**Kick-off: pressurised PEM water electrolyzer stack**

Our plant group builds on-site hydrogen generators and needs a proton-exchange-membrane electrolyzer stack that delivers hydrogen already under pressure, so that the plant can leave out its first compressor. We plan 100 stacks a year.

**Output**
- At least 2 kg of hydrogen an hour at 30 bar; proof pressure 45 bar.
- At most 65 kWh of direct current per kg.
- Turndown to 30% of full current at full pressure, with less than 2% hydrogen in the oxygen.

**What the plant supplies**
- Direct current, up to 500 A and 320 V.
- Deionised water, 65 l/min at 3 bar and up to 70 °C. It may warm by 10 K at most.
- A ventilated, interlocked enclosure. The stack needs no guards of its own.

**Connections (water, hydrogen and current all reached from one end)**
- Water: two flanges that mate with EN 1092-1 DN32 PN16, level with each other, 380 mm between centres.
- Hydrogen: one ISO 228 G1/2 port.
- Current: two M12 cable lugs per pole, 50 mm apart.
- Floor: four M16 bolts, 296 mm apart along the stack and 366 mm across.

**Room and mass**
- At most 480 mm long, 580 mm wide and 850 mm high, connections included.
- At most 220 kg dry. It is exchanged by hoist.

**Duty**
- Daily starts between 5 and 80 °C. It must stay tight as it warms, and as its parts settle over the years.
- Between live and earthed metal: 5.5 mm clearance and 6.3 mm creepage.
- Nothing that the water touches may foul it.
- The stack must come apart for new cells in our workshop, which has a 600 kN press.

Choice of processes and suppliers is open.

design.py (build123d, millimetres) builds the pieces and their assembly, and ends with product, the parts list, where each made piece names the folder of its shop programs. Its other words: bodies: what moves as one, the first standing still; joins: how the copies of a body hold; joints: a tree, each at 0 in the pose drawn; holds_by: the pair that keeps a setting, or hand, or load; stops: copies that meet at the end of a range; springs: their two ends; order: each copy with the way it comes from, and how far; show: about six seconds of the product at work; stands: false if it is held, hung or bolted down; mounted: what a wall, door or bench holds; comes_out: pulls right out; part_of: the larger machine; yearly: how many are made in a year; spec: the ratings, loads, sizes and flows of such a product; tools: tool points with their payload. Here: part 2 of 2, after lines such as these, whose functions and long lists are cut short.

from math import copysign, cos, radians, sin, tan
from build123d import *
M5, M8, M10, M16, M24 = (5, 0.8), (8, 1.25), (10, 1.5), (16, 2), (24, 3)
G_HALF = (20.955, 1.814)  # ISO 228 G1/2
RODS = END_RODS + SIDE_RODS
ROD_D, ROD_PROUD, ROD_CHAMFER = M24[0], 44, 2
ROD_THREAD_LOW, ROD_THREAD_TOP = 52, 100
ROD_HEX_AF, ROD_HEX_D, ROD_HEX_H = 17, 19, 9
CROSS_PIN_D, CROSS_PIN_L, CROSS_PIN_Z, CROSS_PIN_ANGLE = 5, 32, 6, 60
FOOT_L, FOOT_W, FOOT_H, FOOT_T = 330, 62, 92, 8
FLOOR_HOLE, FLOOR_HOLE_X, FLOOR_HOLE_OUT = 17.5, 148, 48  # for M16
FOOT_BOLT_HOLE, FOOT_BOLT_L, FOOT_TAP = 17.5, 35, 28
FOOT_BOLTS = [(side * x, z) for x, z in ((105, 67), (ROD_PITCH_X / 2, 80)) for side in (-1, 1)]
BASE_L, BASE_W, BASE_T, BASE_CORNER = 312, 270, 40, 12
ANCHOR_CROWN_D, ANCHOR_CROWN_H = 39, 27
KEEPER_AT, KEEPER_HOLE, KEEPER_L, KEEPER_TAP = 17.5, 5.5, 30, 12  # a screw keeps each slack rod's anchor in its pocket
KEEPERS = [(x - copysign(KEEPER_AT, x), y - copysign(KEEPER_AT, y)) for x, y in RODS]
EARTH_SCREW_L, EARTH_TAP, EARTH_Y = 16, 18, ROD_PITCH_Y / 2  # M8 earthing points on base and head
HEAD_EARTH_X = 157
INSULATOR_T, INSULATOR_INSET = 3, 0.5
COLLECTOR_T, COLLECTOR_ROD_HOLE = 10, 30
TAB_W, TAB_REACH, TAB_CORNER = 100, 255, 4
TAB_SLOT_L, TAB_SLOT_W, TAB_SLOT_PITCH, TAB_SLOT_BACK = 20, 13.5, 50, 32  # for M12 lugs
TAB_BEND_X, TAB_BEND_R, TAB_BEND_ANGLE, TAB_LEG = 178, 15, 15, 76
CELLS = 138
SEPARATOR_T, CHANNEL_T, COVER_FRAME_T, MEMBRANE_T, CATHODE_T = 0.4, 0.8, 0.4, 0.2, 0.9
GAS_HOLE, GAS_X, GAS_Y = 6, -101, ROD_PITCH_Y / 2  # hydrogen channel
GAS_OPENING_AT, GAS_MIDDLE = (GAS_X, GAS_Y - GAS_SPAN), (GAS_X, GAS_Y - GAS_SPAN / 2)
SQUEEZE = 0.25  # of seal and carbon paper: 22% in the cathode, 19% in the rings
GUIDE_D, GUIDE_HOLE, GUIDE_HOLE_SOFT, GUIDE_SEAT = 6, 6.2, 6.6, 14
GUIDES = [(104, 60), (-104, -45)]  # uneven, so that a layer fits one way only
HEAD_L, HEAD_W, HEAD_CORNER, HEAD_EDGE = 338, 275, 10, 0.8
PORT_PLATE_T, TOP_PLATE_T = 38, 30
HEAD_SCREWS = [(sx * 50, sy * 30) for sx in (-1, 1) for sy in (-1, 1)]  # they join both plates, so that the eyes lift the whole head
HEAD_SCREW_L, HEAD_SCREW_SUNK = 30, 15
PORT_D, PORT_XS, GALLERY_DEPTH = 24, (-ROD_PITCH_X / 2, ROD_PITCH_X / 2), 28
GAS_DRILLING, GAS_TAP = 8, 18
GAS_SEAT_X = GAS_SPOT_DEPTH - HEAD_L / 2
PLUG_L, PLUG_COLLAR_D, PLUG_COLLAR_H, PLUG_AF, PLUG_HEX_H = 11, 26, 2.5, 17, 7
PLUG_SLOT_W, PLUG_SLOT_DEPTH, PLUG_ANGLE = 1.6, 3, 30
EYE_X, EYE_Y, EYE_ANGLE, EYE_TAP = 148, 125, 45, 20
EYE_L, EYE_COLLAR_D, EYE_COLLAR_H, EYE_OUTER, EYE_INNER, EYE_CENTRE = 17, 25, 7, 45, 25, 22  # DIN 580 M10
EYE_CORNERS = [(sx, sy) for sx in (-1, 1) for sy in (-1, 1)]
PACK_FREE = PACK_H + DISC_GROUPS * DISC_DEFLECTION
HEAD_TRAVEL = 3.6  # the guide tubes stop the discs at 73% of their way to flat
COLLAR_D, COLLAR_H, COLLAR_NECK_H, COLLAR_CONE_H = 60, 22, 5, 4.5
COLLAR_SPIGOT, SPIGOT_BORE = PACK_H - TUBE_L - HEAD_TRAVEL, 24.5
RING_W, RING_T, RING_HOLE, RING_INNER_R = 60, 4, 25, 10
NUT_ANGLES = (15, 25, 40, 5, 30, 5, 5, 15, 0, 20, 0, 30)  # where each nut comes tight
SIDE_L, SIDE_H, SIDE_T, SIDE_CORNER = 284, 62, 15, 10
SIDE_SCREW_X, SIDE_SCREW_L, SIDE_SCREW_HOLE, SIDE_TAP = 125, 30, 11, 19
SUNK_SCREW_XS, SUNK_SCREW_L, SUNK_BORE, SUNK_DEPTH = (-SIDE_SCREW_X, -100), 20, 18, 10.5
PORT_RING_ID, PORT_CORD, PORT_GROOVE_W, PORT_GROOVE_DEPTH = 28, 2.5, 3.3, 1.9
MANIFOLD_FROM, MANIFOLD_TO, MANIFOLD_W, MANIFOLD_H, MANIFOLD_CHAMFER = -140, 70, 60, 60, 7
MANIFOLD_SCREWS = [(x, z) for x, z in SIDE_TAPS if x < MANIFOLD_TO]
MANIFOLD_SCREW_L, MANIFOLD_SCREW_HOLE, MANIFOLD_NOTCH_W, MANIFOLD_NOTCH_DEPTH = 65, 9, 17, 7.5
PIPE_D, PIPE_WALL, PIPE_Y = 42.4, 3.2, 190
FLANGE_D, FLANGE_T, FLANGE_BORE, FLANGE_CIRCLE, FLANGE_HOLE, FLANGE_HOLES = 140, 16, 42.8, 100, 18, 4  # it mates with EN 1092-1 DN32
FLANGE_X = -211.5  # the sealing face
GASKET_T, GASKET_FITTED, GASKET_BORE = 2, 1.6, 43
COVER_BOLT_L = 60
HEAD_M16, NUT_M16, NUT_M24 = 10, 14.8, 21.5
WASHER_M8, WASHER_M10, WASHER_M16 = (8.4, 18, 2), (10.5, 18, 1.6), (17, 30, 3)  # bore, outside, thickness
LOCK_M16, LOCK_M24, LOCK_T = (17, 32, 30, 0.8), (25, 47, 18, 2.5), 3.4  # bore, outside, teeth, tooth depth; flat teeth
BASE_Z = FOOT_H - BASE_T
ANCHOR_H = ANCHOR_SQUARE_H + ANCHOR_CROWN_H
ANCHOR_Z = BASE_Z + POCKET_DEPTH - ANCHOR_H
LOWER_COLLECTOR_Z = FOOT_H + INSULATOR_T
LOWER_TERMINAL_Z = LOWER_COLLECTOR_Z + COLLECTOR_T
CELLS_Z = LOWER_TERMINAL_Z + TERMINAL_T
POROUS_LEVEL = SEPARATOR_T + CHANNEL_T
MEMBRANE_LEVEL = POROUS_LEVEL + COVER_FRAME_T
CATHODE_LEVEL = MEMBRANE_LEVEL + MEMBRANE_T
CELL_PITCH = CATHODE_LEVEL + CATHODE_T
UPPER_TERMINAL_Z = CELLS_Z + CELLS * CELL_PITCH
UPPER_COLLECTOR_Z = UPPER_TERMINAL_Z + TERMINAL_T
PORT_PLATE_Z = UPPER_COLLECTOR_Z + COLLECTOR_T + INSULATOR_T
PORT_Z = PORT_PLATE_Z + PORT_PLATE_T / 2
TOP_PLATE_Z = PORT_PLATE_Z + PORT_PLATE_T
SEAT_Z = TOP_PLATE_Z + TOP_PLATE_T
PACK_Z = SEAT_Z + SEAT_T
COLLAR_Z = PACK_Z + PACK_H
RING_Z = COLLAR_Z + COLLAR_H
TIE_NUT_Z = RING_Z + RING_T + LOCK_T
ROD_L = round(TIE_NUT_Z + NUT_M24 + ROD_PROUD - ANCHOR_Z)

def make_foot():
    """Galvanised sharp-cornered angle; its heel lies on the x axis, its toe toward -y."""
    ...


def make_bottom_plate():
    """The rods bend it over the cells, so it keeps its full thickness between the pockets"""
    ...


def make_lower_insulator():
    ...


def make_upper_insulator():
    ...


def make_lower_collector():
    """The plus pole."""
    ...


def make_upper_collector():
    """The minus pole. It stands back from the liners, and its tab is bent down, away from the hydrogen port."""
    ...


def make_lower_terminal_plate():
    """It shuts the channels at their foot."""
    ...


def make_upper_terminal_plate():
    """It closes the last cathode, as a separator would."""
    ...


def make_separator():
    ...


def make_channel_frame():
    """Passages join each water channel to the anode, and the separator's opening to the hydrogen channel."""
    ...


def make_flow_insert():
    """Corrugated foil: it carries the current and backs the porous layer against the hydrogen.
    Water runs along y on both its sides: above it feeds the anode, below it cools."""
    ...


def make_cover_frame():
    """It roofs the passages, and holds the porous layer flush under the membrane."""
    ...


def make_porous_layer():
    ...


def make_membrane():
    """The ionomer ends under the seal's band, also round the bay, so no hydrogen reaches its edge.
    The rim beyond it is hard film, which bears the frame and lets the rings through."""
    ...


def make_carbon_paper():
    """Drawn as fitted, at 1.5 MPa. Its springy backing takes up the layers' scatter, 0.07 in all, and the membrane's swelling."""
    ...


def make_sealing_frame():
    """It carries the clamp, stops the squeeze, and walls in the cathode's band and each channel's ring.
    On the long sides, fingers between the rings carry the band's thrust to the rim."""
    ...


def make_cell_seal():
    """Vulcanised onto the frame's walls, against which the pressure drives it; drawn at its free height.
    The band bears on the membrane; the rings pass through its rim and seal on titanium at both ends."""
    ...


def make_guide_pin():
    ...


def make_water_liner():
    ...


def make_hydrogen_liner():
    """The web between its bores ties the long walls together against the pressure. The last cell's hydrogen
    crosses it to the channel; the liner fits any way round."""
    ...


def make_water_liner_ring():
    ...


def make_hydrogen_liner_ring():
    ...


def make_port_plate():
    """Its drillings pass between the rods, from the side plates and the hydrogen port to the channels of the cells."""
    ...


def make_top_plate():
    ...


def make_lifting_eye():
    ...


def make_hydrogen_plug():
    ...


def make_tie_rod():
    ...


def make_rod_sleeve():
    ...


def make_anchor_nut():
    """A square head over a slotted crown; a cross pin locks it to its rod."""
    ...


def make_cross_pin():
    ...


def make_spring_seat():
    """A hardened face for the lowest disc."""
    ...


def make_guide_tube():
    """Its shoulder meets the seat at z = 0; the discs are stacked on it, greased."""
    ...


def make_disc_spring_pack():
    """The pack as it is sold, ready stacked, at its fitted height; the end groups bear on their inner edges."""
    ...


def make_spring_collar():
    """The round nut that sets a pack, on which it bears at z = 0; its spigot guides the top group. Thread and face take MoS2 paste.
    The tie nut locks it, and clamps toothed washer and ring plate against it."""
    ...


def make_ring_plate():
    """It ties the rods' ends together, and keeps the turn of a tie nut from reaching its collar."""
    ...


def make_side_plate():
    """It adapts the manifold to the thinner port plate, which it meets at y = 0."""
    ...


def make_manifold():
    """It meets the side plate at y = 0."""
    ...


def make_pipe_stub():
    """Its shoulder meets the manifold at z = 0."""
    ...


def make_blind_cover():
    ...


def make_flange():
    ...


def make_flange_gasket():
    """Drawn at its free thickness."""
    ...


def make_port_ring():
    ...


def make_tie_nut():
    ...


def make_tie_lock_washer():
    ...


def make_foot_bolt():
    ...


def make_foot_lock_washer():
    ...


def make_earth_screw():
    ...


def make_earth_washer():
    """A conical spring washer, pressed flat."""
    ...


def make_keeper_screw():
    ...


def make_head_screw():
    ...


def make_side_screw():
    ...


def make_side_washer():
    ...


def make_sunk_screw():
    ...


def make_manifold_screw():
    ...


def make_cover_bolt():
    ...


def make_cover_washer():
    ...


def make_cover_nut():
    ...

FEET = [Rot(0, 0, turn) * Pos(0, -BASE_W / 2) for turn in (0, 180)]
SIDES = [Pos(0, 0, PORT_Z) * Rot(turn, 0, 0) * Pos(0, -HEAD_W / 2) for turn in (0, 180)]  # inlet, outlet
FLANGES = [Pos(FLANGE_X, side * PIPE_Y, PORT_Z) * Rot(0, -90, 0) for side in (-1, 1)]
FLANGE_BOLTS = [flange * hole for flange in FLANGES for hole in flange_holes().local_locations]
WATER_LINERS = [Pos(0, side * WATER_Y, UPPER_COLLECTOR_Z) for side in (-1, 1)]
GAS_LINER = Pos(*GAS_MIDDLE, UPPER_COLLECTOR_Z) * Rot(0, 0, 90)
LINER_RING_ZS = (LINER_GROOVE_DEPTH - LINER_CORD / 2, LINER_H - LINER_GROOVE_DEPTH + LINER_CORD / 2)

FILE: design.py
PORT_RING_OUTS = (PORT_GROOVE_DEPTH - PORT_CORD / 2, SIDE_T - PORT_GROOVE_DEPTH + PORT_CORD / 2)
GAS_PORT = Pos(GAS_SEAT_X, GAS_Y, PORT_Z) * Rot(0, -90, PLUG_ANGLE)
EARTH_POINTS = [Pos(BASE_L / 2, EARTH_Y, BASE_Z + BASE_T / 2) * Rot(0, 90, 0), Pos(HEAD_EARTH_X, EARTH_Y, SEAT_Z)]
CROSS_PIN = Rot(0, 0, CROSS_PIN_ANGLE) * Pos(-CROSS_PIN_L / 2, 0, CROSS_PIN_Z) * Rot(0, 90, 0)
MANIFOLD_SEAT = SIDE_T + MANIFOLD_W - MANIFOLD_NOTCH_DEPTH
COVER_FACE = GASKET_FITTED + FLANGE_T
LUG_SEAT = Pos(TAB_SLOT_BACK - (TAB_SLOT_L - TAB_SLOT_W) / 2, -TAB_SLOT_PITCH / 2, COLLECTOR_T)  # the outer end of a slot, from the tab's tip
TAB_TIPS = {
    "Lower collector-1": Pos(-TAB_REACH, 0, LOWER_COLLECTOR_Z),
    "Upper collector-1": Pos(-TAB_BEND_X, 0, UPPER_COLLECTOR_Z - TAB_BEND_R) * Rot(0, -TAB_BEND_ANGLE, 0) * Pos(-TAB_LEG, 0, TAB_BEND_R),
}
LUG_AXES = {name: (tip * LUG_SEAT).z_axis for name, tip in TAB_TIPS.items()}


def on_rods(z):
    return [Pos(x, y, z) for x, y in RODS]


def in_cells(level):
    return [Pos(0, 0, CELLS_Z + k * CELL_PITCH + level) for k in range(CELLS)]


def facing_out(sides, spots, out):
    """Places at x, z on both flanks, so far out from them, with z pointing away from the stack."""
    return [side * Pos(x, -out, z) * Rot(90, 0, 0) for side in sides for x, z in spots]


# Parts list, order of assembly and moves

def made(name, material, finish, **more):
    return {name: {"folder": name.lower().replace(" ", "_"), "material": material, "finish": finish, **more}}


def bought(name, sold_as, finish="stainless steel", **more):
    return {name: {"bought": sold_as, "finish": finish, **more}}


def thread(size, male, start, end):
    return {"male": male, "d": size[0], "pitch": size[1], "from": [0, 0, start], "to": [0, 0, end]}


def copies(name, count, lot=0):
    """The names of so many copies; lot 1 gives the next so many."""
    return [f"{name}-{lot * count + k + 1}" for k in range(count)]


def put(names, way=(0, 0, 1), travel=40):
    return {"put": [names] if isinstance(names, str) else names, "from": list(way), "travel": travel}


def group(name, first, *steps):
    return {"group": name, "steps": [{"put": [first]}, *steps]}


def over_pins(names, z):
    """A layer comes down past the rods and along the guide pins to its height."""
    return put(names, travel=round(ANCHOR_Z + ROD_L + ROD_D - z))


def over_rods(name, z):
    return over_pins(copies(name, len(RODS)), z)


def bipolar_unit(n):
    layers = ["Lower terminal plate-1"] * (n == 1) + [f"{layer}-{n}" for layer in BONDED_LAYERS]
    return group(f"bipolar unit {n}", layers[0], *[put(layer, travel=5) for layer in layers[1:]])


def cell_steps(n):
    z = CELLS_Z + (n - 1) * CELL_PITCH
    return [over_pins(name, z) for name in (f"@bipolar unit {n}", f"Membrane-{n}", f"@sealing frame {n}", f"Carbon paper-{n}")]


def liner_group(name, n):
    under, over = copies(f"{name} ring", 2, n - 1)
    return group(f"{name} {n}", f"{name}-{n}", put(under, (0, 0, -1)), put(over))


def foot_steps(lot):
    way = (0, 2 * lot - 1, 0)
    return [put(f"Foot-{lot + 1}", way), put(copies("Foot lock washer", len(FOOT_BOLTS), lot), way), put(copies("Foot bolt", len(FOOT_BOLTS), lot), way, 60)]


def side_steps(lot):
    """Side plate and manifold of one flank."""
    n, way = lot + 1, (0, 2 * lot - 1, 0)
    return [
        group(f"side plate {n}", f"Side plate-{n}", put(copies("Port ring", 2, lot), (0, -way[1], 0)), put(copies("Port ring", 2, lot + 2), way)),
        put(f"@side plate {n}", way),
        put(copies("Sunk screw", len(SUNK_SCREW_XS), lot), way),
        put(f"Side washer-{n}", way),
        put(f"Side screw-{n}", way),
        put(f"@manifold {n}", way, 80),
        put(copies("Manifold screw", len(MANIFOLD_SCREWS), lot), way, 90),
    ]


def drawn_off(body, place, travel, after):
    return {"name": body, "type": "slide", "on": "head", "moves": body, "at": list(place.position), "axis": PORTS_WAY, "range": [0, travel], "comes_out": True, "after": after}


def unbolted(lot):
    return {f"cover bolt {n}": BOLT_OUT for n in BOLT_NUMBERS[lot * FLANGE_HOLES:(lot + 1) * FLANGE_HOLES]}


BONDED_LAYERS = ("Separator", "Channel frame", "Flow insert", "Cover frame", "Porous layer")
BONDS = (("Separator", "Channel frame"), ("Separator", "Flow insert"), ("Channel frame", "Cover frame"), ("Flow insert", "Porous layer"))
CELL_NUMBERS, ROD_NUMBERS, BOLT_NUMBERS = range(1, CELLS + 1), range(1, len(RODS) + 1), range(1, len(FLANGE_BOLTS) + 1)
LINERS = (("Water liner", 1), ("Water liner", 2), ("Hydrogen liner", 1))
PORTS = ("inlet", "outlet")
PORTS_WAY = [-1, 0, 0]
PIN_WAY = (cos(radians(CROSS_PIN_ANGLE)), sin(radians(CROSS_PIN_ANGLE)), 0)
COVER_OFF, GASKET_OFF = 50, 25
PLUG_OUT, BOLT_OUT = 360 * 15, 360 * (COVER_BOLT_L + COVER_OFF) / M16[1]
OPENING = [
    {"hydrogen plug": PLUG_OUT, **{f"cover bolt {n}": BOLT_OUT for n in BOLT_NUMBERS}},
    {f"{port} {part}": travel for port in PORTS for part, travel in (("cover", COVER_OFF), ("gasket", GASKET_OFF))},
]
HYDROGEN_BAR, WATER_BAR = 35, 3
GAS_THREAD = {"male": False, "d": G_HALF[0], "pitch": G_HALF[1], "from": [GAS_SEAT_X, GAS_Y, PORT_PLATE_T / 2], "to": [GAS_TAP - HEAD_L / 2, GAS_Y, PORT_PLATE_T / 2]}
TITANIUM, STAINLESS, ROD_STEEL = "titanium grade 2", "stainless steel 316L", "alloy steel 42CrMo4"


if __name__ == "__main__":
    foot, foot_bolt, foot_lock_washer = make_foot(), make_foot_bolt(), make_foot_lock_washer()
    earth_washer, earth_screw = make_earth_washer(), make_earth_screw()
    separator, channel_frame, flow_insert = make_separator(), make_channel_frame(), make_flow_insert()
    cover_frame, porous_layer, membrane = make_cover_frame(), make_porous_layer(), make_membrane()
    sealing_frame, cell_seal, carbon_paper = make_sealing_frame(), make_cell_seal(), make_carbon_paper()
    guide_pin, water_liner, lifting_eye = make_guide_pin(), make_water_liner(), make_lifting_eye()
    water_liner_ring, hydrogen_liner_ring, port_ring = make_water_liner_ring(), make_hydrogen_liner_ring(), make_port_ring()
    tie_rod, rod_sleeve, anchor_nut, cross_pin = make_tie_rod(), make_rod_sleeve(), make_anchor_nut(), make_cross_pin()
    spring_seat, guide_tube, disc_spring_pack, spring_collar = make_spring_seat(), make_guide_tube(), make_disc_spring_pack(), make_spring_collar()
    tie_lock_washer, tie_nut, keeper_screw, head_screw = make_tie_lock_washer(), make_tie_nut(), make_keeper_screw(), make_head_screw()
    side_plate, side_screw, side_washer, sunk_screw = make_side_plate(), make_side_screw(), make_side_washer(), make_sunk_screw()
    manifold, manifold_screw = make_manifold(), make_manifold_screw()
    pipe_stub, flange, flange_gasket, blind_cover = make_pipe_stub(), make_flange(), make_flange_gasket(), make_blind_cover()
    cover_bolt, cover_washer, cover_nut = make_cover_bolt(), make_cover_washer(), make_cover_nut()

    assembly = Compound(children=[
        Pos(0, 0, BASE_Z) * make_bottom_plate(),  # Bottom plate-1
        *[place * foot for place in FEET],  # Foot
        *[place * foot_lock_washer for place in facing_out(FEET, FOOT_BOLTS, FOOT_T)],  # Foot lock washer
        *[place * foot_bolt for place in facing_out(FEET, FOOT_BOLTS, FOOT_T + LOCK_T)],  # Foot bolt
        *[place * earth_washer for place in EARTH_POINTS],  # Earth washer
        *[place * Pos(0, 0, WASHER_M8[2]) * earth_screw for place in EARTH_POINTS],  # Earth screw
        *[Pos(x, y, FOOT_H - GUIDE_SEAT) * guide_pin for x, y in GUIDES],  # Guide pin
        Pos(0, 0, FOOT_H) * make_lower_insulator(),  # Lower insulator-1
        Pos(0, 0, LOWER_COLLECTOR_Z) * make_lower_collector(),  # Lower collector-1
        Pos(0, 0, LOWER_TERMINAL_Z) * make_lower_terminal_plate(),  # Lower terminal plate-1
        *[place * separator for place in in_cells(0)],  # Separator
        *[place * channel_frame for place in in_cells(SEPARATOR_T)],  # Channel frame
        *[place * flow_insert for place in in_cells(SEPARATOR_T)],  # Flow insert
        *[place * cover_frame for place in in_cells(POROUS_LEVEL)],  # Cover frame
        *[place * porous_layer for place in in_cells(POROUS_LEVEL)],  # Porous layer
        *[place * membrane for place in in_cells(MEMBRANE_LEVEL)],  # Membrane
        *[place * sealing_frame for place in in_cells(CATHODE_LEVEL)],  # Sealing frame
        *[place * cell_seal for place in in_cells(CATHODE_LEVEL)],  # Cell seal
        *[place * carbon_paper for place in in_cells(CATHODE_LEVEL)],  # Carbon paper
        Pos(0, 0, UPPER_TERMINAL_Z) * make_upper_terminal_plate(),  # Upper terminal plate-1
        Pos(0, 0, UPPER_COLLECTOR_Z) * make_upper_collector(),  # Upper collector-1
        Pos(0, 0, PORT_PLATE_Z - INSULATOR_T) * make_upper_insulator(),  # Upper insulator-1
        *[place * water_liner for place in WATER_LINERS],  # Water liner
        *[place * Pos(0, 0, z) * water_liner_ring for place in WATER_LINERS for z in LINER_RING_ZS],  # Water liner ring
        GAS_LINER * make_hydrogen_liner(),  # Hydrogen liner-1
        *[GAS_LINER * Pos(0, 0, z) * hydrogen_liner_ring for z in LINER_RING_ZS],  # Hydrogen liner ring
        Pos(0, 0, PORT_PLATE_Z) * make_port_plate(),  # Port plate-1
        GAS_PORT * make_hydrogen_plug(),  # Hydrogen plug-1
        Pos(0, 0, TOP_PLATE_Z) * make_top_plate(),  # Top plate-1
        *[Pos(x, y, SEAT_Z - HEAD_SCREW_SUNK) * head_screw for x, y in HEAD_SCREWS],  # Head screw
        *[Pos(sx * EYE_X, sy * EYE_Y, SEAT_Z) * Rot(0, 0, -sx * sy * EYE_ANGLE) * lifting_eye for sx, sy in EYE_CORNERS],  # Lifting eye
        *[place * tie_rod for place in on_rods(ANCHOR_Z)],  # Tie rod
        *[place * anchor_nut for place in on_rods(ANCHOR_Z)],  # Anchor nut
        *[Pos(x, y, ANCHOR_Z + ANCHOR_CROWN_H) * Rot(180, 0, 0) * keeper_screw for x, y in KEEPERS],  # Keeper screw
        *[place * CROSS_PIN * cross_pin for place in on_rods(ANCHOR_Z)],  # Cross pin
        *[place * rod_sleeve for place in on_rods(ANCHOR_Z + ANCHOR_H)],  # Rod sleeve
        *[place * spring_seat for place in on_rods(SEAT_Z)],  # Spring seat
        *[place * guide_tube for place in on_rods(PACK_Z)],  # Guide tube
        *[place * disc_spring_pack for place in on_rods(PACK_Z)],  # Disc spring pack
        *[place * spring_collar for place in on_rods(COLLAR_Z)],  # Spring collar
        Pos(0, 0, RING_Z) * make_ring_plate(),  # Ring plate-1
        *[place * tie_lock_washer for place in on_rods(RING_Z + RING_T)],  # Tie lock washer
        *[place * Rot(0, 0, turn) * tie_nut for place, turn in zip(on_rods(TIE_NUT_Z), NUT_ANGLES)],  # Tie nut
        *[place * side_plate for place in SIDES],  # Side plate
        *[place * port_ring for out in PORT_RING_OUTS for place in facing_out(SIDES, [(x, 0) for x in PORT_XS], out)],  # Port ring
        *[place * side_washer for place in facing_out(SIDES, [(SIDE_SCREW_X, 0)], SIDE_T)],  # Side washer
        *[place * side_screw for place in facing_out(SIDES, [(SIDE_SCREW_X, 0)], SIDE_T + WASHER_M10[2])],  # Side screw
        *[place * sunk_screw for place in facing_out(SIDES, [(x, 0) for x in SUNK_SCREW_XS], SIDE_T - SUNK_DEPTH)],  # Sunk screw
        *[place * Pos(0, -SIDE_T) * manifold for place in SIDES],  # Manifold
        *[place * manifold_screw for place in facing_out(SIDES, MANIFOLD_SCREWS, MANIFOLD_SEAT)],  # Manifold screw
        *[place * Pos(0, 0, FLANGE_X - MANIFOLD_FROM) * pipe_stub for place in FLANGES],  # Pipe stub
        *[place * Pos(0, 0, -FLANGE_T) * flange for place in FLANGES],  # Flange
        *[place * Pos(0, 0, (GASKET_FITTED - GASKET_T) / 2) * flange_gasket for place in FLANGES],  # Flange gasket
        *[place * Pos(0, 0, GASKET_FITTED) * blind_cover for place in FLANGES],  # Blind cover
        *[place * Pos(0, 0, COVER_FACE) * cover_washer for place in FLANGE_BOLTS],  # Cover washer
        *[place * Pos(0, 0, COVER_FACE + WASHER_M16[2]) * Rot(0, 0, 30) * cover_bolt for place in FLANGE_BOLTS],  # Cover bolt
        *[place * Pos(0, 0, -FLANGE_T - NUT_M16) * Rot(0, 0, 30) * cover_nut for place in FLANGE_BOLTS],  # Cover nut
    ])

# Supply: the plant's rectifier, 285 V and 450 A DC, by M12 lugs on the tabs. The current runs from the lower collector
# through terminal plates and cells to the upper one; the stack has no wires. Sleeves and oiled springs part the head from
# the base, so the plant's earth goes on both earth screws. Fuses, relief valves and the guard over the live cells are the plant's.
# From 300 V the plant's control lowers the current, so that amps x (volts - 204) stays within 43 kW and the water warms by 9.7 K at most.
product = {
    "name": "PEM water electrolyzer stack",
    "yearly": 100,
    "part_of": "hydrogen generating plant",
    "stands": False,
    "mounted": copies("Foot", 2),
    "pieces": {
        **made("Bottom plate", "duplex stainless steel 1.4462", "stainless steel"),
        **made("Foot", "mild steel S235", "zinc steel"),
        **made("Guide pin", "pultruded GRP", "#b9bfa6 plastic"),
        **made("Lower insulator", "G10 laminate", "#9ba196 plastic"),
        **made("Upper insulator", "G10 laminate", "#9ba196 plastic"),
        **made("Lower collector", "copper ETP", "copper"),
        **made("Upper collector", "copper ETP", "tin"),
        **made("Lower terminal plate", TITANIUM, "titanium"),
        **made("Upper terminal plate", TITANIUM, "titanium"),
        **made("Separator", TITANIUM, "titanium"),
        **made("Channel frame", TITANIUM, "titanium"),
        **made("Flow insert", TITANIUM, "titanium"),
        **made("Cover frame", TITANIUM, "titanium"),
        **made("Sealing frame", "PPS-GF40", "#4a4a40 plastic"),
        **made("Cell seal", "rubber FKM", "black rubber"),
        **made("Water liner", "PEEK", "#c2b08e plastic"),
        **made("Hydrogen liner", "PEEK", "#c2b08e plastic"),
        **made("Port plate", TITANIUM, "titanium", threads=[GAS_THREAD]),
        **made("Top plate", STAINLESS, "stainless steel"),
        **made("Tie rod", ROD_STEEL, "nickel", threads=[thread(M24, True, 0, ROD_THREAD_LOW), thread(M24, True, ROD_L - ROD_HEX_H - ROD_THREAD_TOP, ROD_L - ROD_HEX_H)]),
        **made("Anchor nut", ROD_STEEL, "nickel", threads=[thread(M24, False, 0, ANCHOR_H)]),
        **made("Rod sleeve", "PVDF", "#38383a plastic"),
        **made("Spring seat", "stainless steel 17-4PH", "stainless steel"),
        **made("Guide tube", "stainless steel 304", "stainless steel"),
        **made("Spring collar", "stainless steel 17-4PH", "stainless steel", threads=[thread(M24, False, 0, COLLAR_H)]),
        **made("Ring plate", "stainless steel 304", "stainless steel"),
        **made("Side plate", STAINLESS, "stainless steel"),
        **made("Manifold", STAINLESS, "stainless steel"),
        **made("Pipe stub", STAINLESS, "stainless steel"),
        **made("Flange", STAINLESS, "stainless steel"),
        **made("Flange gasket", "rubber EPDM", "black rubber"),
        **bought("Porous layer", "sintered titanium felt with microporous skin, 40% porous, 180 x 110 x 0.4", "titanium", material=TITANIUM, grams=21),
        **bought("Membrane", "catalyst-coated reinforced PFSA membrane 186 x 116 x 0.2 with a platinum recombination layer, cut to the outline of the seal's band "
                 "with an uncoated tongue 12.5 long and 9 wide under the hydrogen bay, in a PEN film subgasket 223 x 177 x 0.2",
                 "#2c2c2a plastic", material="polyester film", grams=13),
        **bought("Carbon paper", f"carbon paper diffusion layer on a springy carbon fleece, 180 x 110 x {CATHODE_T} as fitted, {CATHODE_T + SQUEEZE:g} free, graded to 0.03",
                 "graphite", material="graphite", grams=7),
        **bought("Disc spring pack", f"disc spring pack DIN 2093, 24 discs 60 x 30.5 x 3.5 in 6 groups of 4, free length {PACK_FREE:g}, 11520 N/mm, in sets matched under load",
                 "blackened steel", material="spring steel", grams=1370),
        **bought("Keeper screw", f"ISO4762 M5x{KEEPER_L}"),
        **bought("Head screw", f"ISO4762 M10x{HEAD_SCREW_L}"),
        **bought("Tie nut", "ISO4032 M24"),
        **bought("Tie lock washer", "toothed lock washer M24, 25 x 47 x 3.4", "blackened steel", material="spring steel", grams=29),
        **bought("Cross pin", f"slotted spring pin ISO 8752 {CROSS_PIN_D} x {CROSS_PIN_L}, heavy duty", "blackened steel", material="spring steel", grams=3),
        **bought("Foot bolt", f"ISO4017 M16x{FOOT_BOLT_L}"),
        **bought("Foot lock washer", "toothed lock washer M16, 17 x 32 x 3.4", "blackened steel", material="spring steel", grams=14),
        **bought("Earth screw", f"ISO4762 M8x{EARTH_SCREW_L}"),
        **bought("Earth washer", "conical spring lock washer M8, DIN 6796, 8.4 x 18 x 2", material="stainless spring steel 301", grams=3.1),
        **bought("Lifting eye", "eye bolt DIN580 M10, 230 kg, stainless A2", material="stainless steel 304", grams=93, threads=[thread(M10, True, -EYE_L, 0)]),
        **bought("Hydrogen plug", "protective screw plug G1/2, hexagon head, polyethylene", "#f5cf1b plastic", material="HDPE", grams=7, threads=[thread(G_HALF, True, -PLUG_L, 0)]),
        **bought("Water liner ring", "O-ring 114 x 2 FKM, laid in an oblong groove", "black rubber", material="rubber FKM", grams=2.1),
        **bought("Hydrogen liner ring", "O-ring 20 x 2 FKM, laid in an oblong groove", "black rubber", material="rubber FKM", grams=0.4),
        **bought("Port ring", f"ORING {PORT_RING_ID}x{PORT_CORD}", "black rubber", material="rubber FKM"),
        **bought("Side screw", f"ISO4762 M10x{SIDE_SCREW_L}"),
        **bought("Side washer", "small washer ISO 7092 M10, 10.5 x 18 x 1.6", material="stainless steel 304", grams=2.1),
        **bought("Sunk screw", f"ISO4762 M10x{SUNK_SCREW_L}"),
        **bought("Manifold screw", f"ISO4762 M8x{MANIFOLD_SCREW_L}"),
        **bought("Blind cover", "blind flange DN32 PN16, 140 x 16", material=STAINLESS, grams=1830),
        **bought("Cover bolt", f"ISO4017 M16x{COVER_BOLT_L}"),
        **bought("Cover washer", "ISO7089 M16"),
        **bought("Cover nut", "ISO4032 M16"),
    },
    "bodies": {
        "frame": ["Bottom plate-1"],
        "head": [
            "Port plate-1", "Top plate-1", *copies("Spring seat", len(RODS)), *copies("Guide tube", len(RODS)), *copies("Lifting eye", len(EYE_CORNERS)),
            *[name for piece in ("Side plate", "Side screw", "Side washer", "Manifold", "Pipe stub", "Flange") for name in copies(piece, 2)],
            "Upper terminal plate-1", "Upper collector-1", "Upper insulator-1", "Earth washer-2", "Earth screw-2",
            *[copy for name, n in LINERS for copy in (f"{name}-{n}", *copies(f"{name} ring", 2, n - 1))],
            *copies("Port ring", 4 * len(PORT_XS)), *copies("Sunk screw", 2 * len(SUNK_SCREW_XS)), *copies("Cover nut", len(FLANGE_BOLTS)),
            *copies("Manifold screw", 2 * len(MANIFOLD_SCREWS)), *copies("Head screw", len(HEAD_SCREWS)),
        ],
        "hydrogen plug": ["Hydrogen plug-1"],
        **{f"{port} cover": [f"Blind cover-{n}"] for n, port in enumerate(PORTS, 1)},
        **{f"{port} gasket": [f"Flange gasket-{n}"] for n, port in enumerate(PORTS, 1)},
        **{f"cover bolt {n}": [f"Cover bolt-{n}", f"Cover washer-{n}"] for n in BOLT_NUMBERS},
    },
    "joins": [
        # Diffusion welds, without filler. The deburred, pickled layers lie on pins between yttria-coated platens in a vacuum hot press:
        # 880 C, 2 MPa, 2 hours. The platens size the porous layer flush within 0.02. Each unit is helium-tested at 50 bar, then platinised.
        ["Lower terminal plate-1", "Separator-1", "weld"],
        *[[f"{under}-{n}", f"{over}-{n}", "weld"] for n in CELL_NUMBERS for under, over in BONDS],
        *[[f"Cell seal-{n}", f"Sealing frame-{n}", "overmould"] for n in CELL_NUMBERS],
        # TIG seams
        *[[f"Pipe stub-{n}", f"{piece}-{n}", "weld"] for n in (1, 2) for piece in ("Manifold", "Flange")],
        *[[pin, "Bottom plate-1", "glue"] for pin in copies("Guide pin", len(GUIDES))],
        *[[f"Cross pin-{n}", f"Tie rod-{n}", "press"] for n in ROD_NUMBERS],
        *[[f"Guide tube-{n}", f"Spring seat-{n}", "press"] for n in ROD_NUMBERS],
    ],
    "joints": [
        {"name": "head", "type": "slide", "on": "frame", "moves": "head", "at": [0, 0, PORT_Z], "axis": [0, 0, 1], "range": [0, HEAD_TRAVEL], "holds_by": "load"},
        {"name": "hydrogen plug", "type": "screw", "on": "head", "moves": "hydrogen plug", "at": list(GAS_PORT.position), "axis": PORTS_WAY,
         "pitch": G_HALF[1], "range": [0, PLUG_OUT], "comes_out": True},
        *[{"name": f"cover bolt {n}", "type": "screw", "on": "head", "moves": f"cover bolt {n}", "at": list(place.position), "axis": PORTS_WAY,
           "pitch": M16[1], "range": [0, BOLT_OUT], "comes_out": True} for n, place in enumerate(FLANGE_BOLTS, 1)],
        *[drawn_off(f"{port} cover", FLANGES[lot], COVER_OFF, unbolted(lot)) for lot, port in enumerate(PORTS)],
        *[drawn_off(f"{port} gasket", FLANGES[lot], GASKET_OFF, {**unbolted(lot), f"{port} cover": COVER_OFF}) for lot, port in enumerate(PORTS)],
    ],
    "stops": [
        {"joint": "head", "at": 0, "between": ["Upper terminal plate-1", f"Sealing frame-{CELLS}"]},
        {"joint": "head", "at": HEAD_TRAVEL, "between": ["Guide tube-1", "Spring collar-1"]},
    ],
    "springs": [{"copy": f"Disc spring pack-{n}", "from": ["head", [x, y, PACK_Z]], "to": ["frame", [x, y, COLLAR_Z]]} for n, (x, y) in enumerate(RODS, 1)],
    "order": [
        *[bipolar_unit(n) for n in CELL_NUMBERS],
        *[group(f"sealing frame {n}", f"Sealing frame-{n}", put(f"Cell seal-{n}", travel=5)) for n in CELL_NUMBERS],
        *[group(f"manifold {n}", f"Manifold-{n}", put(f"Pipe stub-{n}", PORTS_WAY), put(f"Flange-{n}", PORTS_WAY)) for n in (1, 2)],
        *[group(f"rod {n}", f"Tie rod-{n}", put(f"Anchor nut-{n}", (0, 0, -1), 60), put(f"Cross pin-{n}", PIN_WAY, 50), put(f"Rod sleeve-{n}", travel=ROD_L))
          for n in ROD_NUMBERS],
        *[group(f"seat {n}", f"Spring seat-{n}", put(f"Guide tube-{n}", travel=10)) for n in ROD_NUMBERS],
        *[liner_group(name, n) for name, n in LINERS],
        group("head plates", "Port plate-1", put("Top plate-1"), put(copies("Head screw", len(HEAD_SCREWS)), travel=50), put(copies("Lifting eye", len(EYE_CORNERS)))),
        {"put": ["Bottom plate-1"]},  # on its edge on the bench, until the rods are in
        *[put(f"@rod {n}", (0, 0, -1), ROD_L) for n in ROD_NUMBERS],
        put(copies("Keeper screw", len(RODS)), (0, 0, -1), 60),
        # In the press it lies on a bolster 200 x 150, 60 high, between the anchor nuts: the feet never take the press's force, in service either.
        put(copies("Guide pin", len(GUIDES))),
        over_pins("Lower insulator-1", FOOT_H),
        over_pins("Lower collector-1", LOWER_COLLECTOR_Z),
        *[step for n in CELL_NUMBERS for step in cell_steps(n)],
        *[over_pins(name, UPPER_TERMINAL_Z) for name in ("Upper terminal plate-1", "Upper collector-1", "Upper insulator-1")],
        *[put(f"@{name} {n}") for name, n in LINERS],
        over_pins("@head plates", PORT_PLATE_Z),
        *[over_pins(f"@seat {n}", SEAT_Z) for n in ROD_NUMBERS],
        over_rods("Disc spring pack", PACK_Z),
        # The press holds the top plate down with 415 kN, by a pad 190 x 140 between the packs. The collars are run onto the slack packs and turned on crosswise,
        # in stages, as the press lets go, until they lie level within 0.1 and each pack stands 0.2 over its fitted height. The tie nuts take up
        # that play of the thread, and lock them with 250 N m. They are set again, cold, after the first hot run, and if the packs have grown by 0.8.
        over_rods("Spring collar", COLLAR_Z - COLLAR_SPIGOT),
        put("Ring plate-1", travel=90),
        over_rods("Tie lock washer", RING_Z),
        over_rods("Tie nut", TIE_NUT_Z),
        *foot_steps(0),
        *foot_steps(1),
        *side_steps(0),
        *side_steps(1),
        *[put(f"Earth {part}-{n}", way) for n, way in ((1, (1, 0, 0)), (2, (0, 0, 1))) for part in ("washer", "screw")],
        put(copies("Flange gasket", 2), PORTS_WAY),
        put(copies("Blind cover", 2), PORTS_WAY),
        put(copies("Cover washer", len(FLANGE_BOLTS)), PORTS_WAY),
        put(copies("Cover bolt", len(FLANGE_BOLTS)), PORTS_WAY, 70),
        put(copies("Cover nut", len(FLANGE_BOLTS)), (1, 0, 0), 30),
        put("Hydrogen plug-1", PORTS_WAY),
    ],
    "show": [
        *[{"move": stage, "seconds": 1.2} for stage in OPENING],
        {"move": {"head": HEAD_TRAVEL / 2}, "seconds": 0.6},
        {"move": {"head": 0}, "seconds": 0.6},
        *[{"move": dict.fromkeys(stage, 0), "seconds": 1.2} for stage in reversed(OPENING)],
    ],
    "spec": {
        "grams": 220000,  # the most it may weigh, for the choice of hoist, until one is weighed
        "size": [None, 520, None],
        "volts": 285, "amps": 450, "hz": 0, "ka": 5, "watts": 128000, "watts_lost": 36000, "cooling": "process water", "ip": "IP00",
        "least_amps": 110,  # under pressure: with the recombination layer the oxygen then holds under 2% of hydrogen; below it the plant vents
        "celsius": [5, 80],
        "mates": [
            *[[name, "lug M12", list(axis.position), list(axis.direction)] for name, axis in LUG_AXES.items()],
            ["Port plate-1", "G1/2"],
            *[[name, f"PCD {FLANGE_CIRCLE}"] for name in copies("Flange", 2)],
            *[[name, f"holes {2 * FLOOR_HOLE_X}"] for name in copies("Foot", 2)],
        ],
        "swap": {"pull": [0, 0, 1], "grip": "Lifting eye-1", "release": "four floor bolts", "live": False, "tools": True},
        "loads": [{"in": "Port plate-1", "bar": HYDROGEN_BAR}, *[{"in": name, "bar": WATER_BAR} for name in copies("Manifold", 2)]],
        "flows": [
            {"of": "water", "bar": WATER_BAR, "in": [FLANGE_X + FLANGE_T, -PIPE_Y, PORT_Z], "out": [FLANGE_X + FLANGE_T, PIPE_Y, PORT_Z]},
            {"of": "hydrogen", "bar": HYDROGEN_BAR, "in": [*GAS_OPENING_AT, CELLS_Z + CELL_PITCH], "out": [GAS_TAP - HEAD_L / 2, GAS_Y, PORT_Z]},
        ],
    },
}
